We sell split-shaft garden attachments (string trimmers, edgers, pole saws) and need a corded electric power head to drive them, for owners of small gardens.
We mould and assemble power tools. We have no machine for forming tube ends, and our line lays parts in and drives screws but doesn't shim or adjust.

1. Volume is 50,000 a year, at a factory cost of $40 or less.
2. It runs on 120 V, 60 Hz, at 10 A or less, from a two-wire extension cord without earth, and passes UL 62841-1.
3. It takes our attachments. Their tube is 25.4 mm outside, with a 6.35 mm spring button standing 4 mm proud, 25 to 38 mm from the tube's end. Their drive shaft is 5.0 to 5.3 mm square for its last 40 mm and ends 30 to 45 mm behind the button. It needs 15 mm of engagement. The first 35 mm of the tube is clear to 14 mm diameter.
4. Output is clockwise seen by the user, 6,000 to 8,500 rpm unloaded, with torque peaks of 1.5 Nm.
5. Attachments change by hand, in gloves, and sit without play.
6. A working attachment presses down with 40 N, 800 mm ahead of the joint.
7. Mass is 4.5 kg or less, and length 1,100 mm or less, without lead or attachment.
8. Starting takes two deliberate actions of one hand. A 100 N pull on the start control alone must not start it.
9. The front hand's hold adjusts by 200 mm along the tool without tools, and stays put under 150 N upward or forward.
10. Our shoulder strap hooks on with a 4 mm thick hook and may pull with 160 N.
11. A tug on the extension cord, up to 12 mm thick, must not unplug it.
12. It works outdoors at 0 to 40 °C in grass dust, 20 minutes at full load. Nothing thicker than 4 mm may reach live or moving parts.
13. It survives a 1 m fall on any side or end.

The designer's answer:

## What the attachment does to the tool

Three loads set most of the sizes.

- **Bending.** With the front hand off, the 40 N acts about 1.25 m ahead of the housing's mouth: 40 × 1.25 = 50 Nm. At the joint it is 40 × 0.8 = 32 Nm.
- **Torque.** The peaks are 1.5 Nm at the output.
- **Electrical.** Without an earth, metal that the user can touch needs a second insulation from the motor. That includes the attachment.

## Getting 7,500 rpm to the far end of a tube

The motor sits behind the grip, where its weight balances the attachment. A shaft through the tube carries the drive forward.

| Choice | Taken | Weighed against | Why the other loses |
|---|---|---|---|
| Motor | 28,000 rpm universal motor, geared down | two-pole induction motor | 3,600 rpm at most on 60 Hz |
| | | universal motor without gears | needs 3.7 times the torque, so roughly 3.7 × 1.65 = 6 kg of motor |
| Shaft | flexible core in a ribbed liner | 8 mm steel rod | over 600 mm it whirls at about 2,700 rpm, so it needs extra bearings in line |
| Tube | steel, 25.4 × 1.2 mm | the same in aluminium | saves 0.28 kg, but welding softens it where it carries 61 MPa |
| Joint | short steel bell welded on | formed tube end | no machine for it |
| | | bored die-cast sleeve | machining on every piece, against the $40 aim |
| Lock-out | palm lever on top of the grip | thumb button on one side | suits only one hand |

The tube's section modulus is 527 mm³, so 50 Nm gives 95 MPa at the housing's mouth. Mild steel yields at 235 MPa.

## One gear stage, and where the insulation goes

A 10-tooth pinion drives a 37-tooth gear: 28,000 × 10/37 = 7,570 rpm. One stage reverses the sense, so the motor is ordered clockwise seen on its pinion. At module 0.8 the centres are 18.8 mm apart. The output shaft runs in a needle bearing behind the gear and a 608 ball bearing ahead of it.

The gear case is screwed to the stator, so it counts as metal that a fault could make live, and it stays wholly inside the plastic housing. The output shaft ends in a nylon connector. A closed 3 mm web there parts the shaft from the core, and so from the attachment. The tube touches only plastic at the housing.

The core's squared rear end floats 3 mm in the connector, which absorbs length errors without shims. At least 17 mm of it stays in the connector's square hole.

## A joint that closes by hand

The attachment slides into the bell, bored 25.6 mm, until its button rises into one of three 6.6 mm holes. These lie 38 mm ahead of the tube's end, so the farthest allowed button just latches. Bending passes partly from steel to steel here, and partly through the plastic body round it.

A nylon coupler body is clamped round the bell. Its four front fingers close on the attachment when a fluted collar draws a 17° cone over them. Contact comes after 2.1 mm of travel, about half a turn at 4 mm pitch. Another 1.8 mm is left for squeeze and wear.

The drive socket reaches 30 mm beyond the tube's end. Floated fully forward it reaches 32 mm, and at 11 mm thick it fits the attachment's clear bore, 35 mm deep and 14 mm wide. With the shortest allowed shaft and the core fully back, 19 mm of square is engaged.

## Two actions, one hand

The palm lever has an arm whose hook stands under a lug on the trigger, ahead of the trigger's pivot. Pulling the trigger drives the lug onto the hook. The contact face is slanted so that the force passes within 2 mm of the lever's pivot, and a harder pull can't swing the hook away. Pressing the lever by 5.5° moves the hook about 4 mm forward, clear of the lug. The trigger then turns 11° until the tube stops it, which protects the switch.

## Housing: lay in, close, screw

The line doesn't adjust anything, so two halves locate everything. The right half takes the parts, and the left closes on it with 13 screws. Crush ribs reach 0.25 mm into the tube's place and take up its tolerance, and a peg in each half keys tube and liner. A braced wall behind the tube takes a fall on the coupler, and ribs along the stator take the motor's weight.

The fan draws air through slots ahead of the motor, past the stator, and out at the tail. A baffle parts intake from outlet. The slots are 3.4 mm wide.

The front loop clamps on the tube with a bolt and wing nut, and slides 409 mm between housing and bell. A hollow hook under the motor takes the doubled extension cord through a slot 36 mm wide.

## Materials and processes at 50,000 a year

| Pieces | Material | Process, and what it asks |
|---|---|---|
| Housing halves | PA6-GF30 V0 | moulded; 3 mm wall, drafted ribs, vents open along the pull |
| Grip skins | TPE | second shot into a sunk bed |
| Trigger, lock-out lever, coupler body | PA6-GF30 | moulded; the coupler's thread is formed by the mould's halves |
| Cord clamp, connector | PA6-GF30 V0 | moulded, the connector round its insert |
| Collar | PA6 | moulded; thread shallow enough to strip off the core |
| Loop handle | PP-GF30 | moulded as an open channel; cheaper than nylon, and away from motor heat |
| Socket guide; cord sleeve | acetal; TPE | moulded |
| Gear case and cover | aluminium A380 | die-cast; seats, registers and faces machined |
| Gear, square insert | sintered steel | pressed and hardened; only the gear's bore is ground |
| Output shaft | 16MnCr5 | turned, case-hardened, ground |
| Drive socket | mild steel | turned, broached, swaged on the core |
| Tube, bell | mild steel | sawn from stock tube, drilled, welded, zinc plated |
| Liner; gasket | PA6; nitrile | extruded and cut; die-cut |
| Strap eye, trigger spring; lock-out spring | 301 stainless; spring steel | bent or coiled wire |

The cost aim decides for the sintered gear: its teeth need no cutting. Motor, switch, core, lead, terminal block, bearings and fasteners are bought.

## Order of assembly

1. Press the bearings into gear case and cover. Press gear and cover on the output shaft, then pin the connector on.
2. Fit the motor bearing and screw the gear case to the stator. Grease, add the gasket and close the cover.
3. Push the liner into the welded tube.
4. Lay lock-out spring, switch, trigger, drive, tube, lever, strap eye and wired lead into the right half. Tighten the cord clamp.
5. Close with the left half and 13 screws.
6. Push in the greased core from the front and click in the socket guide.
7. Clamp on the coupler body, screw on the collar and fit the loop.

## Check against the brief

| Need | Verdict |
|---|---|
| 1 Cost | not costed, which must be done before release; served by the sintered gear, the sawn bell, moulded threads and laid-in assembly |
| 2 Supply, UL 62841-1 | 120 V, 10 A motor; standard to be tested |
| 3 Attachment fit | engagement met, 19 mm at worst against 15; a button at 38 mm latches with only about 0.1 mm to spare, to be tested |
| 4 Speed, sense, torque | sense met; speed met at 7,570 rpm if 28,000 is the motor's unloaded speed: its order must hold that to 22,200 to 31,450 rpm, for 6,000 to 8,500 at the output; torque peaks on the core to be tested |
| 5 Change by hand, no play | fingers touch after half a turn, but the bell leaves 25.6 − 25.4 = 0.2 mm of clearance in diameter at the attachment's rear end, so freedom from play isn't shown: measure it under load, and narrow the bell's bore if it knocks; the thumb must press the button in at the collar's mouth; use in gloves to be tested |
| 6 Attachment load | tube carries it, with 95 MPa at the housing's mouth and roughly 3 × 62 = 186 MPa beside the socket guide's latch hole, against 235; weld, coupler's nose and the housing's seats to be tested |
| 7 Mass and length | length met, 968 mm of the 1,100 allowed; mass estimated at 3.6 kg, to be weighed |
| 8 Two actions | two actions met; 100 N pull to be tested: the trigger is estimated to flex 2.7 mm, and the switch closes at about 4 mm |
| 9 Front hold | range met, 409 mm for the 200 asked; friction under 150 N to be tested |
| 10 Strap | hook fits, with 5.7 mm clear for its 4 mm; 160 N to be tested on the housing |
| 11 Cord tug | slot takes the doubled cord; to be tested |
| 12 Dust, heat, openings | vents met, 3.4 mm against 4; missed at the open coupler, where a rod can reach the turning socket while no attachment is fitted; heat and dust to be tested |
| 13 Fall | to be tested |

I accept these weak spots:

- The trigger starts to move at only about 5 N.
- The housing is 4.3 mm thick under its raised band, panel and nose pads, which lengthens cooling and may show sink.
- The 5.35 mm socket leaves 0.35 mm of play on a 5.0 mm square.
- The open fingers widen to 26.6 mm, so an attachment is loose until the collar is tight.
- Button, square and sense of rotation must be checked on sample attachments before tools and motors are ordered.

Two changes come next. The model below has neither yet, and both hold up its release:

1. A guard that closes by itself has to shut the collar's mouth whenever the attachment is out, and the button holes need covers, because a rod just over 4 mm also reaches the socket slantwise through them. Both add parts, must leave room for the gloved thumb, and are to be tried with that rod.
2. The button holes move to 39 mm ahead of the tube's end, in bell and coupler body alike. That gives the farthest button 1.1 mm to spare and leaves 19 − 1 = 18 mm of square engaged, against the 15 mm needed.

design.py (build123d, millimetres) builds the pieces and their assembly, and ends with product, the parts list, where each made piece names the folder of its shop programs. Its other words: bodies: what moves as one, the first standing still; joins: how the copies of a body hold; joints: a tree, each at 0 in the pose drawn; after: joints that move first; holds_by: the pair that keeps a setting, or hand, or load; stops: copies that meet at the end of a range; couples: gears, screws, belts and cables; followers: pushed along until they touch; springs: their two ends; cables: drawn only; order: each copy with the way it comes from, and how far; show: about six seconds of the product at work; stands: false if it is held, hung or bolted down; comes_out: pulls right out; limbs: a latch, tab or flap that bends as part of its piece; yearly: how many are made in a year; spec: the ratings, loads, sizes and flows of such a product; lead: screwed in along its way; tolerances: datums, sizes and fits that matter, by piece. Part 1 of 2:

FILE: design.py
"""Corded power head for split-shaft garden attachments, 120 V 10 A."""
from functools import cache
from math import acos, copysign, cos, degrees, hypot, pi, radians, sin, tan

from build123d import *


# Side view: x runs forward from the housing's nose, y up from the tube's axis, z out to the right.
# Round pieces have their own z along the tube and their own y up.
DRAFT = 0.6
UP = (Align.CENTER, Align.CENTER, Align.MIN)

# Tube, liner and flexible shaft
TUBE_D, TUBE_WALL, TUBE_REAR, TUBE_FRONT = 25.4, 1.2, -140, 465  # 1 inch split-shaft tube
BELL_D, BELL_L, BELL_LAP, BELL_MITRE = 28, 66, 4, 15  # takes the attachment's 1 inch tube; welded on in place of a swaged end
KEY_X, KEY_D, KEY_TIP = -121, 6, 9.2  # a peg of each housing half keys tube and liner
LINER_REAR, LINER_BORE, LINER_D, LINER_RIB, LINER_RIBS, LINER_GROWTH = TUBE_REAR + 1, 7, 10, 1.4, 6, 8  # nylon lengthens in damp and heat
CORE_D, CORE_FLOAT, SQUARE, SQUARE_HOLE, SQUARE_PILOT = 6.35, 1, 5.1, 5.35, 5.5  # takes a 0.2 inch attachment square of 5.0 to 5.3
SOCKET_D, SOCKET_L, SOCKET_REACH, SOCKET_MOUTH, SOCKET_SQUARE_L = 11, 55, 30, 9.6, 24  # reaches into the attachment's tube
FERRULE_D, FERRULE_L, FERRULE_BORE, SWAGED_D = 14, 14, 7.6, 13.4  # the socket's rear end, before and after it is swaged on the core
GUIDE_L, GUIDE_HUB_L, GUIDE_WALL, BARB_Z, BARB_H, BARB_HOLE = 16, 8.5, 1.6, 3, 0.8, 5  # greased bush that centres the socket and keeps the core in

# Housing: rows of x, bottom, top, half width, and outlines from the side
WALL, RAISED, SUNK = 3, 1.3, 0.8
BODY = [(-378, -40, 11, 25), (-368, -48, 20, 34), (-354, -55, 28, 41), (-338, -60, 33, 46), (-318, -62, 36, 48.5),
        (-297, -62, 37.5, 49), (-277, -62, 38, 49), (-257, -62, 38, 48.5), (-237, -62, 37, 47.5), (-218, -60, 34, 45.5),
        (-200, -56, 30.5, 42), (-185, -49, 28, 36), (-170, -38, 26, 28.5), (-155, -27, 24, 23.5), (-139, -20, 23, 21),
        (-120, -18.5, 22.5, 20), (-100, -18, 21.5, 19.5), (-79, -18, 21.5, 19.5), (-61, -18, 25, 21), (-44, -18, 30, 22.5), (-27, -18, 30, 22.5)]
FRAME = [(-15, 45), (18, -29), (18, -38), (-12, -67), (-170, -85), (-170, -66), (-45, -53), (-36, -49), (-33, -39), (-41, -14), (-57, 45)]
FRAME_DRAFT, FRAME_END = 8, [(20, -95), (28, 8), (25, 33), (-10, 39)]  # nose and guard from the front: z, y
GUSSET = [(-122, -95), (-235, -51), (-235, -20), (-195, -20)]
GUSSET_END = [(17, -78), (41, -43), (24, -26), (-10, -26)]
HOOK = [(-354, -44), (-326, -96), (-280, -100), (-278, -92), (-306, -80), (-307, -44)]
HOOK_ROOM = [(-348.5, -47), (-324, -93), (-283, -97), (-282, -93.5), (-309, -82), (-310, -47)]
HOOK_DIVIDER = [(-351, -56.2), (-338, -60), (-318, -62), (-304, -62), (-304, -58.7), (-318, -58.7), (-338, -56.7), (-351, -52.8)]
HOOK_W, HOOK_RIBS = 25, ((-302, -84.5), (-294, -87.5))
HOOK_MOUTH = [(-312, -68), (-312, -83), (-285, -94.5), (-282, -88), (-301, -78), (-301, -68)]
HOOK_SLOT, HOOK_OPEN = [(-345, -71), (-334, -89), (-322, -89), (-329, -71)], 18  # takes the loop of a 10 AWG extension cord
BAND = [(-298, 45), (-282, 34), (-220, 10), (-232, -42), (-332, -58), (-334, -49), (-242, -33), (-234, 5), (-301, 30), (-320, 45)]
GRIP_PAD = [(-203, 45), (-195, 20), (-170, 11), (-160, -10), (-171, -27), (-163, -38), (-37, -38), (-37, 0), (-62, 5), (-77, 13), (-98, 30)]  # a soft skin, moulded into a bed in each half
NOSE_PADS = [[(-52, 0), (-25, 3), (-12, -20), (-39, -31)], [(-59, 2), (-28, 8), (-21, 45), (-67, 45)]]
PANEL = [(-305, -5), (-275, 3), (-247, -5), (-247, -23), (-274, -30), (-305, -23)]
SCOOPS = [[(-240, 45), (-220, 21), (-181, 8), (-165, 12), (-190, 45)], [(-193, -52), (-189, -19), (-181, -8), (-162, 0), (-152, -12), (-160, -52)]]
TAIL_CAP = [(-385, -70), (-345, -70), (-337, -45), (-333, -10), (-335, 20), (-341, 45), (-385, 45)]
NOTCH, NOTCH_X = [(0, -53), (20, -52), (24, -70), (4, -70)], (-259, -288)
DIAMOND = [(-14, 12), (-6, -3), (14, -11), (6, 4)]
DIMPLE = [(-6, 3), (-4.5, -1.5), (0.5, -4.3), (6, -3), (4.5, 1.8), (-0.5, 5.3)]
DIMPLES = [(-142 + 26 * k, 3.5) for k in range(3)]
VENT_W, VENT_SETS = 3.4, [(((-213, 6), (-220, -17), (-223, -39)), (7.5, -2.5)), (((-346, 15), (-347, -9), (-349, -33)), (-5.7, -2.5))]
SCREWS = [(-16, 24), (7, -24), (-24, -59), (-131, 17), (-168, 18), (-166, -22), (-160, -75), (-218, -50),
          (-245, -52.5), (-252, 28), (-338, 23), (-335, -52), (-367, -13)]
SCREW_D, SCREW_L, PILOT, BOSS_D, WELL_D, WELL_FLOOR = 3.9, 16, 3, 7.8, 8, 4
RIB, LIP, TUBE_RIBS = 1.6, 1.5, (-63, KEY_X, -131)
TUBE_GRIP, CRUSH = 0.06, 0.25  # the seats are so much smaller than the tube, and their crush ribs reach so far into it
STOP_X, STOP_T, STOP_BORE, STOP_GUSSETS = TUBE_REAR - 0.3, 2.2, 12, (-9, 0, 9)  # a braced wall behind the tube takes a fall on the coupler
DUCT_W, DUCT_H = 32, 8  # air passes over and under the stator
BAFFLE_X, BAFFLE_EYE = -337.5, 40  # parts the fan's intake from its outlet
EYE_WIRE, EYE_R, EYE_L, EYE_ANGLE, EYE_GAP = 2.5, 5.5, 11, 20, 0.4

# Trigger, lock-out and switch
TRIGGER_AT, TRIGGER_SWING, TRIGGER_W, TRUNNION_D = (-32, -19.5), 11, 9.5, 5  # pivot
TRIGGER_WALL, TRIGGER_LUG, LUG_REACH = 2.8, (11, 19), 19  # cross bar ahead of the pivot
SPRING_AT, SPRING_D, SPRING_WIRE, SPRING_L, SPRING_FREE = (-17, -38.5, 14.5), 8, 1, 16, 20.5
LOCK_AT, LOCK_SWING, LOCK_W, LOCK_TOP, LOCK_PEG_D = (-31, 21.5), 5.5, 6, 5.5, 5  # pivot
ARM_Z, ARBOR_D, ARBOR_Z, LOCK_RIBS = (-17.2, -13.6), 7.6, 15.6, (-15, -27, -44, -61)
LOCK_POCKET = [(-77, 1), (-77.5, 7), (-29, 3.2), (-4.6, 2.7), (-4.6, -2.2), (-28, -1.8)]
COIL_R, COIL_WIRE, COIL_PITCH, COIL_ANGLE, COIL_LEG, COIL_Z = 5, 1.6, 1.7, 1550, 17, 14.8
SWITCH_AT, SWITCH, SWITCH_HOLES = (-13, -38.6), (27.8, 15.9, 10.3), [(11.1, -5.15), (-11.1, 5.15)]  # V-size switch with solder tags under it
PLUNGER_X, PLUNGER_FREE, PLUNGER_STROKE = 9.1, 15.9, 2.7  # heights from the lower hole: it closes at 14.7, and the trigger stops at 13.55

# Motor and gearbox
MODULE, PINION_TEETH, GEAR_TEETH, SHIFT, BACKLASH, GEAR_W = 0.8, 10, 37, 0.35, (0.05, 0.1), 10
MOTOR_Y = -MODULE * (PINION_TEETH + GEAR_TEETH) / 2
STATOR_X, STATOR_L, STATOR_D, STATOR_FLATS, FOOT_PITCH, BRUSH_FRAME = -265, 40, 76, 62, 64, (56, 14, 32)
CASE_X, CUP_Y, CUP_R, CUP_BORE, CUP_DEPTH, CUP_FLOOR = -222, -4, 24.5, 43, 15, 3
FOOT_Z, FOOT_T, REGISTER_D, REGISTER_L = STATOR_X - CASE_X, 4, STATOR_D + 0.06, 2.5  # lips on the feet centre the case on the stator
EAR_R, TAP_DEPTH, EARS = 4.5, 10, [(x * 20, CUP_Y + y * 20) for x in (-1, 1) for y in (-1, 1)]
GASKET_T, GASKET_GAP, GASKET_ROOM, COVER_T, SPIGOT_D, SPIGOT_L = 1, 0.8, 50.4, 3.5, CUP_BORE - 0.01, 2.4  # the ears meet metal to metal; the gasket is drawn unsqueezed
BEARING_D, MOTOR_BEARING_Z, OUTPUT_BEARING_Z = 22, -24, GASKET_GAP  # bearings 6900 and 608 with non-contact seals
MOTOR_SEAT, BEARING_SEAT = BEARING_D + 0.02, BEARING_D - 0.01  # the 6900 slides into a G7 seat, the 608 is pressed into M7
NEEDLE_D, NEEDLE_L, NEEDLE_Z, NEEDLE_SEAT, JOURNAL_D = 10, 8, -22.5, 9.98, 6  # needle bearing HK0608 in an R6 seat, on an h5 journal
GEAR_Z, GEAR_BORE, COLLAR_D, SHAFT_D, SHAFT_END = -12.5, 10, 12, 8, 26
CONNECTOR_Z, CONNECTOR_D, CONNECTOR_L, CONNECTOR_BORE_L, PIN_D, PIN_L, PIN_Z = 12, 17, 42, 14.5, 3, 16, 20
BARRIER, INSERT_W, INSERT_L, INSERT_HOLE = 3, 10.4, 20, SQUARE + 0.15  # the connector's closed web is the second insulation between motor and attachment

# Lead
OUTLET_AT, OUTLET_ANGLE, OUTLET_D, OUTLET_L = (-215, -88), 17, 29, 72
CORD_D, SLEEVE_D, SLEEVE_L, SLEEVE_FLANGE = 8, 12.5, 44, 17
CLAMP_AT, CLAMP_PITCH, CLAMP_Z, CLAMP_T = (-173.5, -70), 16, -2.9, 4  # squeezes the cord by a quarter
BLOCK_AT, BLOCK, POLE_PITCH = (-197, -46), (17, 14, 14), 8  # 8 mm terminal strip
PLUG_AT, PLUG_ANGLE, PLUG_L, PLUG_D = (-455, -117), 41, 72, 45

# Loop handle: the middle line of one side, x and y
HANDLE_X, LOOP_W, LOOP_DEPTH, LOOP_WALL = 257, 21, 25, 3
LOOP = [(14, -51), (44, -48), (74, -37), (93, -17), (99, 11), (98, 43), (91, 75), (72, 99), (39, 111), (0, 114)]
SADDLE_R, SADDLE_Z, SADDLE_FOOT, HANDLE_BOLT = 17.7, (-26, 10), -62, (-16, -10)
CHEEK, CHEEK_MIDDLE = [(12.4, 0), (12.4, -3.5), (12.9, -9), (12.9, SADDLE_FOOT - 9)], 14.8  # inner face, with a lip that clicks over the tube
BRACES = (0.012, 0.036, 5)  # diagonals in the loop's bottom bars: start and step as shares of its length, and their corners
HEAD_RAIL = [(-1, 6.1), (1.7, 6.1), (1.7, 5), (4.4, 5), (4.4, 8.4), (-1, 8.4)]  # takes a washer and holds the bolt's head

# Coupler
COUPLER_X, BODY_Z, BODY_D, FLANGE_D, FLANGE_Z = TUBE_FRONT - BELL_LAP, 14, 35, 39, (49, 51)
THREAD_D, THREAD_PITCH, THREAD_DEPTH, THREAD_FLANK, THREAD_TURNS, THREAD_PLAY = 36, 4, 0.85, 30, 4, 0.2  # moulded trapezoid thread
SEAT_D, BARREL_D, FINGER_Z, FINGER_BEND, CONE_ANGLE = BELL_D - 2 * TUBE_WALL, 31, (77, 125), 2, 17
TIP_R, TIP_L, SLOT_W, GUIDE_SLOT_W, RAMP_ANGLE = 15, 5.5, 3.5, 7.8, 25  # the fingers' conical tips, and the button's way in
BUTTON_HOLE, BUTTON_Z, DISH_D = 6.6, 42, 13.5  # takes a 1/4 inch spring button up to 38 from the attachment's end
COUPLER_BOLT, LUG_W, LUG_R, SLIT = (-22, 21), 8, 7, 3.8  # drawn open; the bolt closes the seat on the bell, then the lugs on a washer in the slit
SEAT_Z = 36  # ahead of this the bell's seat is straight; behind it, its draft closes with the slit
COLLAR_Z, COLLAR_TRAVEL, FLUTES = 55, 3.9, 8  # 2.1 of this travel closes the fingers on a 25.4 tube, and the rest squeezes it
COLLAR = [(19.6, 0), (21.8, 3.5), (22.4, 8), (21.8, 46), (18, 72.5), (16.8, 74)]  # radius, z

HEIGHT = -PLUG_AT[1] + PLUG_L * sin(radians(PLUG_ANGLE)) + PLUG_D / 2 * cos(radians(PLUG_ANGLE))


def turned(point, angle, about=(0, 0)):
    v = Vector(point[0] - about[0], point[1] - about[1]).rotate(Axis.Z, angle)
    return (about[0] + v.X, about[1] + v.Y)


def moved(outline, x, y=0):
    return [(u + x, v + y) for u, v in outline]


def box(x0, x1, y0, y1):
    return [(x0, y0), (x1, y0), (x1, y1), (x0, y1)]


def shrunk(outline, by):
    """The outline with each side moved inward, counter-clockwise."""
    points = [Vector(p) for p in outline]
    if sum(a.cross(b).Z for a, b in zip(points, points[1:] + points[:1])) < 0:
        points.reverse()
    normals = [Vector(0, 0, 1).cross(b - a).normalized() for a, b in zip(points, points[1:] + points[:1])]
    return [tuple(p + (m + n) * by / (1 + m.dot(n)))[:2] for p, m, n in zip(points, normals[-1:] + normals, normals)]


def prism(outline, z0, z1, draft=DRAFT, inset=0, radius=0):
    """The outline at z0, narrowing toward z1."""
    with BuildPart() as part:
        for z in (z0, z1):
            with BuildSketch(Plane.XY.offset(z)) as sketch:
                Polygon(*shrunk(outline, inset + abs(z - z0) * tan(radians(draft))), align=None)
                if radius:
                    fillet(sketch.vertices(), radius)
        loft(ruled=True)
    return part.part


def post(at, d, z0, z1, draft=DRAFT):
    """A round post or hole, d across at z0 and widening toward z1."""
    plane, length = Plane((*at, z0), z_dir=(0, 0, z1 - z0)), abs(z1 - z0)
    if not draft:
        return Solid.make_cylinder(d / 2, length, plane)
    return Solid.make_cone(d / 2, d / 2 + length * tan(radians(draft)), length, plane)


def rib(x0, x1, y0, y1, tip=0):
    """A rib of that outline at its tip, thickening toward the wall."""
    return prism(box(x0, x1, y0, y1), 50, tip, inset=-(50 - tip) * tan(radians(DRAFT)))


def lathe(profile):
    """A round solid about z from its radii and heights."""
    with BuildPart() as part:
        with BuildSketch(Plane.XZ):
            Polygon(*shrunk(profile, 0), align=None)
        revolve(axis=Axis.Z)
    return part.part


def ring(bore, d, z0, z1):
    return lathe(box(bore / 2, d / 2, z0, z1))


# ---------------------------------------------------------------- housing

OUTLET = Pos(*OUTLET_AT) * Rot(0, 0, OUTLET_ANGLE) * Rot(0, 90, 0)
CLAMP_SCREWS = [turned((CLAMP_AT[0], CLAMP_AT[1] + s * CLAMP_PITCH / 2), OUTLET_ANGLE, CLAMP_AT) for s in (-1, 1)]


@cache
def body(depth):
    """Half of motor bay and grip, so deep under the skin."""
    sections = []
    for k, (x, *sizes) in enumerate(BODY):
        a, b = BODY[max(k - 1, 0)], BODY[min(k + 1, len(BODY) - 1)]
        slopes = [(q - p) / (b[0] - a[0]) for p, q in zip(a[1:], b[1:])]
        step = depth if k in (0, len(BODY) - 1) else 0
        low, top, w = (v + step * s + way * depth * hypot(1, s) for v, s, way in zip(sizes, slopes, (1, -1, -1)))
        mid, h = (low + top) / 2, (top - low) / 2
        poles = [(h, 0), (h - 0.04 * w, w), (0.85 * h, 1.1 * w)]
        points = [(x + step + 0.05 * z, mid + y, z) for y, z in poles + [(-y, z) for y, z in poles[::-1]]]
        sections.append(Wire([Edge.make_bezier(*points), Edge.make_line(points[-1], points[0])]))
    return Solid.make_loft(sections)


def block(outline, end, draft, depth, shoulder=0, lean=0):
    """What a drafted side outline and an outline from the front have in common."""
    with BuildPart() as part:
        with BuildSketch(Plane.ZY.rotated((0, 0, lean))) as sketch:
            Polygon(*shrunk([*end, (-10, end[0][1])], depth), align=None)
            if shoulder:
                fillet(sketch.vertices().sort_by_distance((*end[2], 0))[0], shoulder - depth)
        extrude(amount=300, both=True)
        add(prism(outline, 0, max(z for z, y in end) + 1.5, draft, depth), mode=Mode.INTERSECT)
    return part.part


def tangent(part, edge):
    a, b = (f.normal_at(edge @ 0.5) for f in part.faces() if edge in f.edges())
    return a.dot(b) > 0.99


@cache
def frame(depth):
    part = block(FRAME, FRAME_END, FRAME_DRAFT, depth, shoulder=16, lean=4)
    if depth > 0:
        return part
    return part.fillet(2.5 - depth, [e for e in part.edges() if e.center().Z > 1 and e.center().X > FRAME[4][0] + 10 and not tangent(part, e)])


def form(depth, main=None):
    """Body, nose, hand guard and cord outlet as one solid, so deep under the skin."""
    r = OUTLET_D / 2 - depth
    outlet = lathe([(0, depth), (r - 3, depth), (r, depth + 3), (r, OUTLET_L), (0, OUTLET_L)])
    outlet = OUTLET * outlet & prism([(-225, -110), (-140, -110), (-140, -75), (-200, -58), (-225, -58)], 0, 20, 0, depth / 3)
    return (main or body(depth)).fuse(frame(depth), block(GUSSET, GUSSET_END, 11, depth), outlet)


inside = cache(form)


@cache
def grip_bed():
    """The soft skin's outline, with its three windows."""
    return prism(GRIP_PAD, 52, -1, 1, -0.4).cut(*(prism(moved(DIAMOND, *at), -2, 53, 1, -0.5) for at in DIMPLES))


def skin():
    """The body with its panel, scoop, notches, band and dimples, and the bed for the soft grip."""
    sunk = [*SCOOPS, TAIL_CAP, *(moved(NOTCH, x) for x in NOTCH_X), *(moved(DIMPLE, *at) for at in DIMPLES)]
    with BuildPart() as recesses:
        add([grip_bed(), *(prism(outline, 52, -1, 1, -0.4) for outline in sunk)])
        add(body(SUNK), mode=Mode.SUBTRACT)
    with BuildPart() as pads:
        add([prism(BAND, -1, 52, 1, -0.5, 2), prism(PANEL, 30, 52, 1, -0.3, 2)])
        add(body(-RAISED), mode=Mode.INTERSECT)
    with BuildPart() as part:
        add(body(0))
        add(recesses.part, mode=Mode.SUBTRACT)
        add(pads.part)
    return part.part


def stator_outline(inset=0, room=0):
    with BuildSketch() as sketch:
        Circle(STATOR_D / 2 - inset)
        Rectangle(STATOR_D, STATOR_FLATS - 2 * inset + room, mode=Mode.INTERSECT)
    return sketch.sketch


@cache
def openings():
    """What passes between the halves: tube, lock-out, trigger, sleeve, strap eye and extension cord."""
    with BuildPart() as eye:
        with BuildSketch(Pos(*SCREWS[0]) * Rot(0, 0, EYE_ANGLE) * Pos(EYE_L / 2, 0)):
            SlotCenterToCenter(EYE_L, 2 * EYE_R + EYE_WIRE + 0.3)
            SlotCenterToCenter(EYE_L, 2 * EYE_R - EYE_WIRE - 0.3, mode=Mode.SUBTRACT)
        extrude(amount=EYE_WIRE / 2 + 0.15, both=True)
    with BuildPart() as seat:
        with BuildSketch(Plane.YZ.offset(STOP_X)):
            Circle((TUBE_D - TUBE_GRIP) / 2)
            with PolarLocations(TUBE_D / 2 - CRUSH, 4, 45):
                Polygon((0, 0), (1, -1.5), (1, 1.5), align=None, mode=Mode.SUBTRACT)
        extrude(amount=20 - STOP_X)
    return [seat.part,
            prism(moved([(-81, -13), (-11, -13), (-11, LOCK_TOP), (-27, LOCK_TOP), (-29, 15), (-81.5, 15)], *LOCK_AT), -3, LOCK_W + 0.4),
            prism(moved([(-63.5, 12.5), (-64.5, 0), (-63, -10), (6, -9.5), (1, 0), (1, 12.5)], *TRIGGER_AT), -3, TRIGGER_W + 0.4),
            post(TRIGGER_AT, TRUNNION_D + 0.15, TRIGGER_W + 12, -3, 0.3),
            OUTLET * post((0, 0), SLEEVE_D, -3, WALL + 1, 0), eye.part,
            prism(HOOK_MOUTH, -3, HOOK_OPEN, 3, -0.5), prism(HOOK_SLOT, -3, HOOK_OPEN, 3, -0.5)]

@cache
def fittings():
    """Ribs, seats and pivots that both halves have."""
    stator_rear, on_motor = STATOR_X - STATOR_L, Plane((0, MOTOR_Y, 0), (0, 0, -1), (1, 0, 0))
    (bx, by), (bl, bh, bw) = BLOCK_AT, BLOCK
    with BuildPart() as part:
        add([rib(x - RIB / 2, x + RIB / 2, -70, 45) for x in (stator_rear - 1.4, stator_rear + 8, STATOR_X - 8, STATOR_X + 1.4)])
        add([rib(stator_rear - 12, STATOR_X + 12, y - RIB / 2, y + RIB / 2, 31.3) for y in (MOTOR_Y - 18, MOTOR_Y + 18)])  # take the motor's weight in a fall
        with BuildSketch(on_motor.offset(stator_rear - 0.2)):
            add(stator_outline(room=0.2))
        extrude(amount=STATOR_L + 0.4, mode=Mode.SUBTRACT)
        with BuildSketch(on_motor.offset(stator_rear - 5)):
            add(stator_outline(2.5))
            Rectangle(STATOR_D + 1, 26)
        extrude(amount=STATOR_L + 10, mode=Mode.SUBTRACT)
        add(prism(box(stator_rear - 5, STATOR_X + 5, -75, MOTOR_Y + STATOR_FLATS / 2 + DUCT_H), -1, DUCT_W / 2, 3), mode=Mode.SUBTRACT)
        with Locations((STATOR_X, MOTOR_Y)):
            Box(8, 26, STATOR_D + 10, mode=Mode.SUBTRACT)
        add(rib(BAFFLE_X - RIB / 2, BAFFLE_X + RIB / 2, -58, 45))
        with BuildSketch(on_motor.offset(BAFFLE_X)):
            Circle(BAFFLE_EYE / 2)
            Rectangle(BRUSH_FRAME[0] + 1.2, BRUSH_FRAME[1] + 1.2)
        extrude(amount=3, both=True, mode=Mode.SUBTRACT)
        add([rib(x - RIB / 2, x + RIB / 2, -25, 30) for x in TUBE_RIBS])
        add([rib(STOP_X - STOP_T, STOP_X, -25, 30), *(rib(STOP_X - 16, STOP_X - 1, y - RIB / 2, y + RIB / 2, STOP_BORE / 2 + 1) for y in STOP_GUSSETS)])
        add(rib(STOP_X - 1.5, KEY_X + 10, -RIB / 2, RIB / 2, TUBE_D / 2 + 0.6))  # braces the tube's peg
        add(Solid.make_cylinder(STOP_BORE / 2, 8, Plane.YZ.offset(STOP_X - 5)), mode=Mode.SUBTRACT)
        add([rib(bx - bl / 2 - 3, bx + bl / 2 + 3, by - RIB / 2, by + RIB / 2), rib(bx - RIB / 2, bx + RIB / 2, by - bh / 2 - 3, by + bh / 2 + 3)])
        with Locations(BLOCK_AT):
            Box(bl + 0.3, bh + 0.3, bw + 0.2, mode=Mode.SUBTRACT)
        add(split(OUTLET * ring(CORD_D + 2, OUTLET_D, WALL + 3, WALL + 3 + RIB), Plane.XY, mode=Mode.PRIVATE))
        add(post(TRIGGER_AT, TRUNNION_D + 4, TRIGGER_W + 0.3, 30))
        for hole in moved(SWITCH_HOLES, *SWITCH_AT):
            add([post(hole, 4.4, SWITCH[2] / 2 + 0.1, 30), post(hole, 2.9, 1, 6, 0)])
    return part.part


@cache
def nose_pads():
    return [prism(outline, -1, 32, 1) & frame(-RAISED) for outline in NOSE_PADS]


@cache
def outside():
    """A solid half with its pads and cord hook."""
    with BuildPart() as part:
        add(form(0, skin()))
        add(nose_pads())
        add(prism(HOOK, 0, HOOK_W, 2, radius=2.5))
    return part.part


@cache
def vents():
    with BuildPart() as part:
        with BuildSketch(Plane.XY.offset(15)):
            for (top, middle, bottom), (step, drop) in VENT_SETS:
                for k in range(3):
                    SlotArc(Edge.make_three_point_arc(*((x + k * step, y + k * d) for (x, y), d in ((top, drop), (middle, 0), (bottom, -drop / 2)))), VENT_W)
        extrude(amount=40)
    return part.part


def half_shell(fitted, cores):
    """The hollow half, with what stands in it; the cores hollow its posts down to the wall."""
    with BuildPart() as room:
        add([inside(WALL), prism(HOOK_ROOM, 0, HOOK_W - WALL, 1) - prism(HOOK_DIVIDER, HOOK_W, -1)])
        add([fittings() - cores, fitted - cores], mode=Mode.SUBTRACT)
    with BuildPart() as part:
        add(outside())
        add([room.part, vents()], mode=Mode.SUBTRACT)
    return part.part


def core_side():
    """The hollows that the core forms, up to the inside of the wall."""
    return [form(SUNK + 0.3), prism(HOOK_ROOM, -1, HOOK_W - WALL + 1, 1, -0.8), *openings()]


def lap(outer, inner, z0, z1):
    """A strip along the rim, between two depths under the skin."""
    a, b = (form(depth).faces().filter_by(Plane.XY).sort_by(Axis.Z)[0] for depth in (outer, inner))
    return [Solid.extrude(face.moved(Pos(0, 0, z0)), (0, 0, z1 - z0)) for face in (a - b).faces()]


def standing_in_openings():
    """The cord hook's ribs and the tube's peg."""
    return [*(prism(box(x - 1, x + 1, -97, y), HOOK_W - 2, 0.2) for x, y in HOOK_RIBS), post((KEY_X, 0), KEY_D - 0.3, KEY_TIP, 19)]


def coil_leg(start, reach, aside=0):
    """A point along the first or last leg of the lock-out spring, from the pivot."""
    return (COIL_R + aside, -reach) if start else turned((COIL_R + aside, reach), COIL_ANGLE)


@cache
def make_right_housing():
    sx, sy, sz = SPRING_AT
    r = SPRING_D / 2 + 0.6
    with BuildPart() as inner:
        add([post(at, BOSS_D, 0, 50) for at in SCREWS])
        add([post(at, 7.4, 0, 40) for at in CLAMP_SCREWS])
        add(Pos(*CLAMP_AT) * Rot(0, 0, OUTLET_ANGLE) * rib(-RIB / 2, RIB / 2, -5.5, 5.5, -CLAMP_Z))  # the cord's saddle
        add([post(LOCK_AT, 7, ARBOR_Z + 0.3, 30), post(LOCK_AT, LOCK_PEG_D, ARBOR_Z - 5, ARBOR_Z + 1, 0)])
        add(Pos(*LOCK_AT) * rib(-COIL_R - 1.5, COIL_R + 1.5, -RIB / 2, RIB / 2, ARBOR_Z + 0.3))  # keeps the coil on its arbor
        add(post(moved([coil_leg(True, COIL_LEG - 3, COIL_WIRE / 2 + 2.5)], *LOCK_AT)[0], 5, COIL_Z - 1.8, 30))
        add(rib(sx - 3, sx + 3, TRIGGER_AT[1] + 0.08, TRIGGER_AT[1] + RIB, 11))  # the trigger's rest stop
        add([rib(sx - r - RIB, sx + r + RIB, sy - RIB, sy - 0.08, sz - r), rib(sx - r - RIB, sx - r, sy - 1, sy + 7, sz - r), rib(sx + r, sx + r + RIB, sy - 1, sy + 7, sz - r)])
    with BuildPart() as part:
        add(half_shell(inner.part, [*(post(at, 2, 50, -1) for at in SCREWS), *(post(at, 1.8, 40, -1) for at in CLAMP_SCREWS), post(LOCK_AT, 2.2, 31, 5)]))
        add([*lap(WALL / 2 + 0.15, WALL - 0.15, 0.2 - LIP, 0.5), *(post(at, 7, CLAMP_Z, 1) for at in CLAMP_SCREWS)])
        add(openings(), mode=Mode.SUBTRACT)
        add(standing_in_openings())
        add([post(at, PILOT, SCREW_L - WELL_FLOOR + 0.6, -2) for at in SCREWS], mode=Mode.SUBTRACT)
        add([post(at, 2.7, 9.8, CLAMP_Z) for at in CLAMP_SCREWS], mode=Mode.SUBTRACT)
    return part.part


def wells(grow=0):
    return [post(at, WELL_D + 2 * grow, WELL_FLOOR - grow, 55) for at in SCREWS]


@cache
def make_left_housing():
    with BuildPart() as inner:
        add([post(at, WELL_D + 3.2, 0, 50) for at in SCREWS])
        add([post(LOCK_AT, 8, -ARM_Z[0] + 0.3, 30), post(LOCK_AT, LOCK_PEG_D, -ARM_Z[0] - 5, -ARM_Z[0] + 1, 0)])
    with BuildPart() as part:
        add(half_shell(inner.part, [post(LOCK_AT, 2.2, 31, 5)]))
        add(lap(WALL / 2, WALL + 0.4, -1, LIP), mode=Mode.SUBTRACT)
        add(openings(), mode=Mode.SUBTRACT)
        add(standing_in_openings())
        add(wells(), mode=Mode.SUBTRACT)
        add([post(at, SCREW_D + 0.5, -1, WELL_FLOOR + 1, 0) for at in SCREWS], mode=Mode.SUBTRACT)
    return part.part.mirror(Plane.XY)


@cache
def make_right_grip(depth=SUNK):
    with BuildPart() as part:
        add(grip_bed())
        add(body(-RAISED), mode=Mode.INTERSECT)
        add([body(depth), frame(0), nose_pads()[0], *openings()], mode=Mode.SUBTRACT)
    return part.part


def make_left_grip(depth=SUNK):
    return make_right_grip(depth).cut(*wells()).mirror(Plane.XY)


# ---------------------------------------------------------------- controls

def make_trigger():
    """A channel, open on top; the origin is its pivot, and its own z points down."""
    w, (near, far) = TRIGGER_W, TRIGGER_LUG
    with BuildPart() as part:
        add(trigger_form(0))
        add(trigger_form(TRIGGER_WALL), mode=Mode.SUBTRACT)
        add([prism(box(x - 1, x + 1, 1 - w, w - 1), 5.6, 0) for x in (0, near + 1, far - 2)])  # cross ribs
        add([prism(box(x - 0.9, x + 0.9, 0.5 - LUG_REACH, w - 0.5), 0, -2) for x in (near + 1, far - 2)])  # they run on over the locking lug
        add(tube_relief(), mode=Mode.SUBTRACT)
        for s in (-1, 1):
            for z, rear, front, t in ((0, -34, 22, TRIGGER_WALL - 0.1), (-4.5, -6, 13, TRIGGER_WALL - 0.3)):  # the walls rise at the pivot
                with BuildSketch(Plane.XY.offset(z)), Locations(((rear + front) / 2, s * (w - TRIGGER_WALL / 2))):
                    Rectangle(front - rear, t)
            loft(ruled=True)
            add(Solid.make_cylinder(TRUNNION_D / 2, 7, Plane((0, s * (w - 1.5), 0), z_dir=(0, s, 0))))
        add(prism(box(near, far, w - 1, LUG_REACH), 0, 3))  # spring seat
        add(post((SPRING_AT[0] - TRIGGER_AT[0], SPRING_AT[2]), 4.6, 6, 3, 2))
        add(split(prism(box(near, far, -LUG_REACH, 1 - w), 0, 6), Plane((far, 0, 2.5), z_dir=(-3, 0, -8)), mode=Mode.PRIVATE))  # locking lug
    return part.part


def tube_relief():
    """The tube, as it lies in the pulled trigger's rear wall and stops it."""
    return Rot(0, TRIGGER_SWING, 0) * Solid.make_cylinder(TUBE_D / 2, 26, Plane((-66, 0, TRIGGER_AT[1]), z_dir=(1, 0, 0)))


def trigger_form(depth):
    with BuildPart() as part:
        with BuildSketch(Plane.XZ) as sketch:
            with BuildLine():
                Polyline((-17, 7), (0, 8), (12, 7.5), (31, 5), (31.5, -3), (-63.5, -3), (-62, 7.5), (-55, 7.5), (-53.5, 13.5), (-49, 14))
                ThreePointArc((-49, 14), (-34, 8.6), (-17, 7))
            make_face()
            if depth:
                offset(amount=-depth, kind=Kind.INTERSECTION)
        extrude(amount=TRIGGER_W + 1, both=True)
        add(prism(box(-70, 37, -TRIGGER_W, TRIGGER_W), -depth / 2, 15, 1, depth), mode=Mode.INTERSECT)
    return part.part


def under_lock_out():
    """All that lies beyond the lever's stepped left side."""
    with BuildPart() as part:
        with BuildSketch(Plane.XZ):
            Polygon(*shrunk([(-120, -LOCK_W), (-13, -LOCK_W), (-6.5, ARM_Z[0]), (70, ARM_Z[0]), (70, -60), (-120, -60)], 0), align=None)
        extrude(amount=90, both=True)
    return part.part


def make_lock_out():
    """The palm lever and its hooked arm; the origin is its pivot."""
    top = LOCK_TOP
    with BuildPart() as part:
        add(prism([(-79, -1.4), (-80, 9.5), (-28, top), (-1.5, top - 0.6), (-1.5, -4.5), (-28, -4)], ARM_Z[0], LOCK_W, radius=1.5))
        add(post((0, 0), 10, LOCK_W + 0.2, ARM_Z[0]))
        add(prism([(-4, -3), (18.8, -39), (18.8, -43.5), (15.5, -44.8), (17, -50), (25, -49), (28, -40), (28, -35.5), (5, 1)], *ARM_Z))
        add(under_lock_out(), mode=Mode.SUBTRACT)
        add(post((0, 0), ARBOR_D - 0.2, ARBOR_Z, LOCK_W))
        add(post(coil_leg(False, COIL_LEG - 2, COIL_WIRE / 2 + 1.5), 3, LOCK_W + 3, LOCK_W - 1))
        add(prism(LOCK_POCKET, ARM_Z[0] - 1, LOCK_W - 2.4).cut(*(rib(x - RIB / 2, x + RIB / 2, -10, 15, -LOCK_W - 15) for x in LOCK_RIBS)), mode=Mode.SUBTRACT)
        add([post((0, 0), LOCK_PEG_D + 0.05, 0, z) for z in (ARM_Z[0], ARBOR_Z)], mode=Mode.SUBTRACT)
    return part.part


def make_lock_spring():
    height = COIL_PITCH * COIL_ANGLE / 360
    with BuildPart() as part:
        with BuildLine() as path:
            coil = Edge.make_helix(COIL_PITCH, height, COIL_R, lefthand=True).rotate(Axis.X, 180)
            Line(coil_leg(True, COIL_LEG), coil @ 0)
            add(coil)
            Line(coil @ 1, (*coil_leg(False, COIL_LEG), -height))
        with BuildSketch(Plane(coil_leg(True, COIL_LEG), z_dir=(0, 1, 0))):
            Circle(COIL_WIRE / 2)
        sweep(path=path.wire())
    return part.part


def make_trigger_spring():
    return ring(SPRING_D - 2 * SPRING_WIRE, SPRING_D, 0, SPRING_L)


def make_switch():
    length, height, width = SWITCH
    with BuildPart() as part:
        Box(length, height, width)
        with Locations(*[(x, -height / 2 - 2, 0) for x in (-4, 3)]):
            Box(0.8, 4, 4.8)
        with Locations(*SWITCH_HOLES):
            Hole(1.55)
        with Locations((PLUNGER_X, height / 2, 0)):
            Box(2.9, 14, 4.3, mode=Mode.SUBTRACT)
    return part.part


def make_switch_plunger():
    with BuildPart() as part:
        with BuildSketch():
            SlotOverall(6.5, 2.8, rotation=90, align=(Align.MAX, Align.CENTER))
        extrude(amount=2.1, both=True)
    return part.part


def make_strap_eye():
    with BuildPart() as part:
        with BuildLine() as path:
            Line((EYE_L / 2 + EYE_GAP / 2, -EYE_R), (EYE_L, -EYE_R))
            ThreePointArc((EYE_L, -EYE_R), (EYE_L + EYE_R, 0), (EYE_L, EYE_R))
            Line((EYE_L, EYE_R), (0, EYE_R))
            ThreePointArc((0, EYE_R), (-EYE_R, 0), (0, -EYE_R))
            Line((0, -EYE_R), (EYE_L / 2 - EYE_GAP / 2, -EYE_R))
        with BuildSketch(Plane((EYE_L / 2 + EYE_GAP / 2, -EYE_R, 0), z_dir=(1, 0, 0))):
            Circle(EYE_WIRE / 2)
        sweep(path=path.wire())
    return part.part


# ---------------------------------------------------------------- motor and gearbox; z = 0 is the gear case's gasket face

def gear_outline(teeth, shift, backlash, tip=None):
    """Involute spur teeth, 20 degrees, with one tooth on the y axis."""
    pitch, pressure = MODULE * teeth / 2, radians(20)
    base, root, tip = pitch * cos(pressure), pitch - MODULE * (1.25 - shift), tip or pitch + MODULE * (1 + shift)
    involute = lambda a: tan(a) - a
    half = lambda r: degrees((pi / 2 + 2 * shift * tan(pressure) - backlash / MODULE) / teeth + involute(pressure) - involute(acos(min(base / r, 1))))
    radii = [root + (tip - root) * k / 6 for k in range(7)]
    with BuildSketch() as sketch:
        with BuildLine():
            for k in range(teeth):
                rise, fall = ([turned((0, r), 360 * k / teeth + s * half(r)) for r in radii] for s in (-1, 1))
                Spline(rise)
                RadiusArc(rise[-1], fall[-1], -tip)
                Spline(fall)
                RadiusArc(fall[0], turned(rise[0], 360 / teeth), -root)
        make_face()
    return sketch.sketch


FEET = [(s * FOOT_PITCH / 2, MOTOR_Y) for s in (-1, 1)]
MOTOR_LEADS = [(s * 8, -24, 18) for s in (-1, 1)]


def make_motor_stator():
    """Stack, field coils, brush frame and terminals; z = 0 is the stack's front face."""
    with BuildPart() as part:
        with BuildSketch():
            add(stator_outline())
            RectangleRounded(50, 28, 4, mode=Mode.SUBTRACT)  # air passes between the poles
        extrude(amount=-STATOR_L)
        with BuildSketch(Plane.XY.offset(-STATOR_L - 13)):
            with Locations((0, 23), (0, -23)):
                RectangleRounded(32, 9, 4)
        extrude(amount=STATOR_L + 26)
        with Locations((0, 0, -STATOR_L - 32)):
            Box(*BRUSH_FRAME, align=UP)
        with Locations(*[(x, y, z - 3) for x, y, z in MOTOR_LEADS]):
            Box(4.8, 0.8, 6)
        add([ring(0, 41, -STATOR_L - 24, 14), ring(0, 8.05, -STATOR_L - 33, 0)], mode=Mode.SUBTRACT)
        add([post((x, 0), 4, 0, -12, 0) for x, y in FEET], mode=Mode.SUBTRACT)
    return part.part


def make_motor_armature():
    """Fan, commutator, core and the shaft with its pinion."""
    seat = MOTOR_BEARING_Z - FOOT_Z
    with BuildPart() as part:
        add(lathe([(0, -84), (27, -84), (27, -82.5), (6, -82.5), (6, -72.3), (4, -72.3), (4, -63.7), (12, -63.7), (12, -52), (19, -50), (20, -40), (20, 0),
                   (18, 11), (6.5, 13), (6.5, seat), (5, seat), (5, seat + 8), (3.2, seat + 9), (3.2, seat + 11), (0, seat + 11)]))
        with Locations((0, 0, -82.5)), PolarLocations(19, 16):
            Box(15, 1.2, 7.5, align=UP)
        with BuildSketch(Plane.XY.offset(GEAR_Z - FOOT_Z - 1)):
            add(gear_outline(PINION_TEETH, SHIFT, BACKLASH[0], 4.95))
        extrude(amount=GEAR_W + 1.2)
    return part.part


def flange(z0, z1, grow):
    """The round joint with its four ears, so much larger at z0 and narrowing toward z1."""
    with BuildPart() as part:
        with BuildSketch(Plane.XY.offset(z0)) as sketch:
            with Locations((0, CUP_Y)):
                add(Face(Wire.make_circle(CUP_R + grow)).rotate(Axis.Z, 45))
            with Locations(*EARS):
                Circle(EAR_R + grow)
            fillet([v for v in sketch.vertices() if hypot(v.X, v.Y - CUP_Y) < CUP_R + grow + 0.01], 2)
        extrude(amount=z1 - z0, taper=1.5)
    return part.part


CASE_BACK, REGISTER_Z = -CUP_DEPTH - CUP_FLOOR, GASKET_GAP - SPIGOT_L - 0.4
LEG = [(25.4, CASE_BACK), (27, FOOT_Z + FOOT_T)]  # the outside of a leg, in x and z


def across(half):
    """A symmetric outline in x and z, drawn out along y."""
    with BuildPart() as part:
        with BuildSketch(Plane.XZ):
            Polygon(*shrunk(half + [(-x, z) for x, z in half[::-1]], 0), align=None)
        extrude(amount=100, both=True)
    return part.part


def under_legs():
    return across([*LEG, (70, LEG[1][1]), (70, -80)])


def make_gear_case(stock=0):
    """The motor's front bracket with the gear cup; with stock, as cast."""
    floor, reach, (shoulder, _) = CASE_BACK, STATOR_D / 2 + 4.5, LEG[0]
    with BuildPart() as part:
        add(prism(box(-reach, reach, MOTOR_Y - 11, MOTOR_Y + 11), floor, FOOT_Z - REGISTER_L, 2, radius=4))
        add(under_legs(), mode=Mode.INTERSECT)
        add(across([(23.9, FOOT_Z - 4), (21.4, floor + 1)]), mode=Mode.SUBTRACT)
        add(post((0, MOTOR_Y), REGISTER_D - 2 * stock, FOOT_Z - stock, FOOT_Z - 4, 3 * bool(stock)), mode=Mode.SUBTRACT)
        add(prism(box(-shoulder, shoulder, MOTOR_Y - 11, MOTOR_Y + 11), floor, floor + CUP_FLOOR - 0.3, 3))
        add(flange(floor, GASKET_GAP + stock, 0.4))
        add(post((0, MOTOR_Y), BEARING_D + 7, floor + CUP_FLOOR - 0.5, floor, 3))
        add([post((0, MOTOR_Y), BEARING_D + 6, MOTOR_BEARING_Z - 0.5, floor, 3), post((0, 0), NEEDLE_D + 5, NEEDLE_Z - 3, floor, 3)])
        add(post((0, CUP_Y), CUP_BORE - 2.6, -CUP_DEPTH, GASKET_GAP + stock, 3), mode=Mode.SUBTRACT)
        add([post((0, MOTOR_Y), 10.6, floor + 0.5, -CUP_DEPTH + 1, 0), post((0, MOTOR_Y), 17, floor + 0.5, floor - 1, 3)], mode=Mode.SUBTRACT)
        if stock:
            add([post((0, MOTOR_Y), BEARING_D - 1.4, floor - stock, MOTOR_BEARING_Z - 1, 3), post((0, 0), NEEDLE_D - 1.6, NEEDLE_Z + stock, -CUP_DEPTH, 3)], mode=Mode.SUBTRACT)
        else:
            add([post((0, MOTOR_Y), MOTOR_SEAT, MOTOR_BEARING_Z + 6, MOTOR_BEARING_Z - 1, 0), post((0, 0), NEEDLE_SEAT, NEEDLE_Z, -CUP_DEPTH, 0),
                 post((0, CUP_Y), CUP_BORE, REGISTER_Z, 1, 0), post((0, CUP_Y), GASKET_ROOM, 0, 1, 0), *(post(at, d, -depth, 1, 0) for at in EARS for d, depth in ((4, TAP_DEPTH), (3.3, TAP_DEPTH + 2.5)))], mode=Mode.SUBTRACT)
        add([post(at, 4.5, FOOT_Z + FOOT_T, FOOT_Z - 1, 2) for at in FEET], mode=Mode.SUBTRACT)
    return part.part

def make_gear_cover(stock=0):
    """With stock, as cast."""
    top, seat = GASKET_GAP + COVER_T, OUTPUT_BEARING_Z + 7
    with BuildPart() as part:
        add(flange(GASKET_GAP - stock, top, 0))
        add(post((0, 0), BEARING_D + 6, seat + 2.5, top, 3))
        add(post((0, CUP_Y), SPIGOT_D + stock, GASKET_GAP - SPIGOT_L, GASKET_GAP, 3 * bool(stock)))
        if not stock:
            chamfer(part.edges().sort_by(Axis.Z)[0], 0.4)
        add(post((0, CUP_Y), CUP_BORE - 5, GASKET_GAP, GASKET_GAP - SPIGOT_L, 5), mode=Mode.SUBTRACT)
        add(post((0, 0), BEARING_SEAT - 3 * stock, seat - stock, GASKET_GAP, 3 * bool(stock)), mode=Mode.SUBTRACT)
        add(post((0, 0), 17, seat + 2.5, seat - 1, 3), mode=Mode.SUBTRACT)
        add([post(at, 4.5, GASKET_GAP - stock, top, 2) for at in EARS], mode=Mode.SUBTRACT)
    return part.part


def make_gasket():
    return ring(CUP_BORE + 0.2, 2 * CUP_R - 0.4, 0, GASKET_T)


def make_gear(stock=0):
    with BuildPart() as part:
        with BuildSketch():
            add(gear_outline(GEAR_TEETH, -SHIFT, BACKLASH[1]))
            Circle(GEAR_BORE / 2 - stock, mode=Mode.SUBTRACT)
        extrude(amount=GEAR_W)
    return part.part


SHAFT_STEPS = [(JOURNAL_D - 0.003, NEEDLE_Z + 0.7), (COLLAR_D, NEEDLE_Z + NEEDLE_L + 0.3), (GEAR_BORE + 0.03, GEAR_Z), (SHAFT_D + 0.009, OUTPUT_BEARING_Z)]  # each diameter, and where it starts


def make_output_shaft():
    with BuildPart() as part:
        for (d, z0), z1 in zip(SHAFT_STEPS, [z for d, z in SHAFT_STEPS[1:]] + [SHAFT_END]):
            add(ring(0, d, z0, z1))
        rims = part.edges().filter_by(GeomType.CIRCLE).group_by(Axis.Z)
        chamfer([rims[k].sort_by(SortBy.RADIUS)[-1] for k in (0, -2, -1)], 0.4)
        with Locations((0, 0, PIN_Z)):
            Cylinder(PIN_D / 2, SHAFT_D + 1, rotation=(90, 0, 0), mode=Mode.SUBTRACT)
    return part.part


INSERT_Z = CONNECTOR_BORE_L + BARRIER


def insert_outline():
    return RectangleRounded(INSERT_W, INSERT_W, 2.5, mode=Mode.PRIVATE)


def make_square_insert():
    with BuildPart() as part:
        with BuildSketch():
            add(insert_outline())
            RectangleRounded(INSERT_HOLE, INSERT_HOLE, 0.4, mode=Mode.SUBTRACT)
        extrude(amount=INSERT_L)
    return part.part


def make_connector():
    """An insulating sleeve, pinned to the output shaft and moulded round the insert; a funnel leads the core in."""
    w = INSERT_HOLE / 2
    with BuildPart() as part:
        Cylinder(CONNECTOR_D / 2, CONNECTOR_L, align=UP)
        chamfer(part.edges().filter_by(GeomType.CIRCLE), 0.5)
        add(lathe([(0, 0), (SHAFT_D / 2 + 0.5, 0), (SHAFT_D / 2 + 0.03, 0.8), (SHAFT_D / 2 + 0.03, CONNECTOR_BORE_L), (0, CONNECTOR_BORE_L)]), mode=Mode.SUBTRACT)
        with BuildSketch(Plane.XY.offset(INSERT_Z)):
            add(insert_outline())
        extrude(amount=INSERT_L, mode=Mode.SUBTRACT)
        add(prism(box(-w, w, -w, w), INSERT_Z + INSERT_L, CONNECTOR_L, -27, radius=0.4), mode=Mode.SUBTRACT)
        with Locations((0, 0, PIN_Z - CONNECTOR_Z)):
            Cylinder(PIN_D / 2, CONNECTOR_D + 1, rotation=(90, 0, 0), mode=Mode.SUBTRACT)
    return part.part


CORE_REAR, SOCKET_X = CASE_X + CONNECTOR_Z + INSERT_Z + CORE_FLOAT, TUBE_FRONT + SOCKET_REACH - SOCKET_L
CORE_L, GUIDE_X = SOCKET_X + FERRULE_L - CORE_REAR, TUBE_FRONT - 0.5 - GUIDE_L


def make_flexible_core():
    with BuildPart() as part:
        Box(SQUARE, SQUARE, CORE_L, align=UP)
        add(lathe([(0, 0), (2, 0), (CORE_D / 2 - 0.05, 1.2), (CORE_D / 2 - 0.05, CORE_L), (0, CORE_L)]), mode=Mode.INTERSECT)
        add(ring(0, CORE_D, 25, CORE_L))
    return part.part


def make_drive_socket(swaged=True):
    """Its rear end is swaged onto the core."""
    r, square = SOCKET_D / 2, SOCKET_L - SOCKET_SQUARE_L
    bore, d = (CORE_D, SWAGED_D) if swaged else (FERRULE_BORE, FERRULE_D)
    with BuildPart() as part:
        add(lathe([(bore / 2, 0), (d / 2, 0), (d / 2, FERRULE_L), (r, FERRULE_L), (r, SOCKET_L - 0.3), (r - 0.3, SOCKET_L), (SOCKET_MOUTH / 2, SOCKET_L),
                   (SQUARE_PILOT / 2, SOCKET_L - (SOCKET_MOUTH - SQUARE_PILOT) / 2), (SQUARE_PILOT / 2, square), (FERRULE_BORE / 2, square),
                   (FERRULE_BORE / 2, FERRULE_L - 1), *([(bore / 2, FERRULE_L - 1)] if swaged else [])]))
        with Locations((0, 0, square)):
            Box(SQUARE_HOLE, SQUARE_HOLE, SOCKET_SQUARE_L, align=UP, mode=Mode.SUBTRACT)
    return part.part


def guide_hollow():
    """The room between the guide's skirt and hub, and the slits beside its latch."""
    r, hub, face = TUBE_D / 2 - TUBE_WALL - 0.1 - GUIDE_WALL, SOCKET_D / 2 + 0.15 + GUIDE_WALL, GUIDE_L - 2
    room = lathe([(0, -1), (r, -1), (r - 0.15, face), (hub + 0.1, face), (hub, GUIDE_L - GUIDE_HUB_L), (0, GUIDE_L - GUIDE_HUB_L)])
    return room.fuse(*(prism(box(x - 0.8, x + 0.8, -15, -8.4), -1, face - 1) for x in (-3.5, 3.5)))


def make_socket_guide():
    """A latch on its underside clicks into the tube; pressed in, it lets guide and core be drawn out for greasing."""
    r = TUBE_D / 2 - TUBE_WALL - 0.1
    with BuildPart() as part:
        add(lathe([(0, 0), (r - 0.5, 0), (r, BARB_Z), (r - 0.15, GUIDE_L), (0, GUIDE_L)]))
        add(lathe([(r - 1, 0), (r - 0.2, 0), (r + 0.1 + BARB_H, BARB_Z - 0.5), (r + 0.1 + BARB_H, BARB_Z), (r - 1, BARB_Z)]) & prism(box(-1.5, 1.5, -15, 0), BARB_Z, -1))
        add([guide_hollow(), post((0, 0), SOCKET_D + 0.25, GUIDE_L, 0)], mode=Mode.SUBTRACT)
    return part.part


def liner_section():
    with BuildSketch() as sketch:
        Circle(LINER_D / 2)
        with PolarLocations(0, LINER_RIBS):
            Rectangle(TUBE_D, LINER_RIB, align=(Align.MIN, Align.CENTER))
        Circle(TUBE_D / 2 - TUBE_WALL - 0.2, mode=Mode.INTERSECT)
        Circle(LINER_BORE / 2, mode=Mode.SUBTRACT)
    return sketch.sketch


LINER_L = SOCKET_X - LINER_GROWTH - LINER_REAR
NOTCH_R, BARB_X = KEY_TIP - 0.4, GUIDE_X + BARB_Z - 1.7


def make_liner():
    with BuildPart() as part:
        add(liner_section())
        extrude(amount=LINER_L)
        notch = lathe([(0, NOTCH_R - 0.3 * KEY_D), (KEY_D / 2, NOTCH_R), (KEY_D / 2, TUBE_D), (0, TUBE_D)])
        add([Pos(0, 0, KEY_X - LINER_REAR) * Rot(0, 90 * s, 0) * notch for s in (-1, 1)], mode=Mode.SUBTRACT)
    return part.part


def make_tube():
    with BuildPart() as part:
        add(ring(TUBE_D - 2 * TUBE_WALL, TUBE_D, 0, TUBE_FRONT - TUBE_REAR))
        with Locations((0, 0, KEY_X - TUBE_REAR)):
            Cylinder(KEY_D / 2, TUBE_D + 1, rotation=(0, 90, 0), mode=Mode.SUBTRACT)
        with Locations((0, 0, BARB_X - TUBE_REAR)):
            Cylinder(BARB_HOLE / 2, TUBE_D, rotation=(90, 0, 0), align=UP, mode=Mode.SUBTRACT)
    return part.part


def mitred(part):
    """Cut off at the bell's slanted front, which is longest underneath and sets the coupler body's angle."""
    return split(part, Plane.XY.offset(BELL_L).rotated((-BELL_MITRE, 0, 0)), Keep.BOTTOM, mode=Mode.PRIVATE)


def make_tube_bell():
    """The attachment slides in until its button rises into one of three holes."""
    with BuildPart() as part:
        add(mitred(ring(SEAT_D, BELL_D, 0, 2 * BELL_L)))
        with Locations((0, 0, BUTTON_Z)), PolarLocations(0, 3, 0, 270):
            Cylinder(BUTTON_HOLE / 2, BELL_D, rotation=(0, 90, 0), align=UP, mode=Mode.SUBTRACT)
    return part.part


# ---------------------------------------------------------------- loop handle; z = 0 is the loop's open front

LOOP_PATH = Edge.make_spline([Vector(p) for p in LOOP + [(-x, y) for x, y in LOOP[-2::-1]]])


def braces():
    """A zigzag rib that keeps the bottom bar from twisting."""
    start, step, count = BRACES
    corners = [LOOP_PATH @ (t := start + k * step) + (LOOP_PATH % t).cross(Vector(0, 0, (-1) ** k)) * (LOOP_W / 2 - 2.4) for k in range(count)]
    ribs = []
    for a, b in zip(corners, corners[1:]):
        aside = (b - a).normalized().cross(Vector(0, 0, 1.1))
        ribs.append(prism([tuple(p)[:2] for p in (a + aside, b + aside, b - aside, a - aside)], -LOOP_DEPTH, -2))
    return ribs + [rib.mirror(Plane.YZ) for rib in ribs]


def loop(depth):
    """The loop's rounded section, swept from cheek to cheek."""
    path, w, back = LOOP_PATH, LOOP_W / 2 - depth, LOOP_DEPTH - LOOP_W / 2
    with BuildPart() as part:
        with BuildSketch(Plane(path @ 0, x_dir=(path % 0).cross(Vector(0, 0, -1)), z_dir=path % 0)):
            with BuildLine():
                Polyline((-w + 0.4, -back), (-w, depth), (w, depth), (w - 0.4, -back))
                TangentArc((w - 0.4, -back), (-w + 0.4, -back), tangent=(-0.4, -back - depth))
            make_face()
        sweep(path=path, is_frenet=False)
    return part.part


def saddle_gap(end):
    """The tube's seat and the gap between the cheeks, from the bolt toward one end; the band at the bolt has no draft."""
    z = HANDLE_BOLT[1]
    band = z + copysign(2.5, end - z)
    with BuildPart() as part:
        add([post((0, 0), TUBE_D, z, band, 0), post((0, 0), TUBE_D, band, end * 1.2)])
        add(prism(CHEEK + [(-x, y) for x, y in CHEEK[::-1]], z, end * 1.2, -DRAFT))
    return part.part
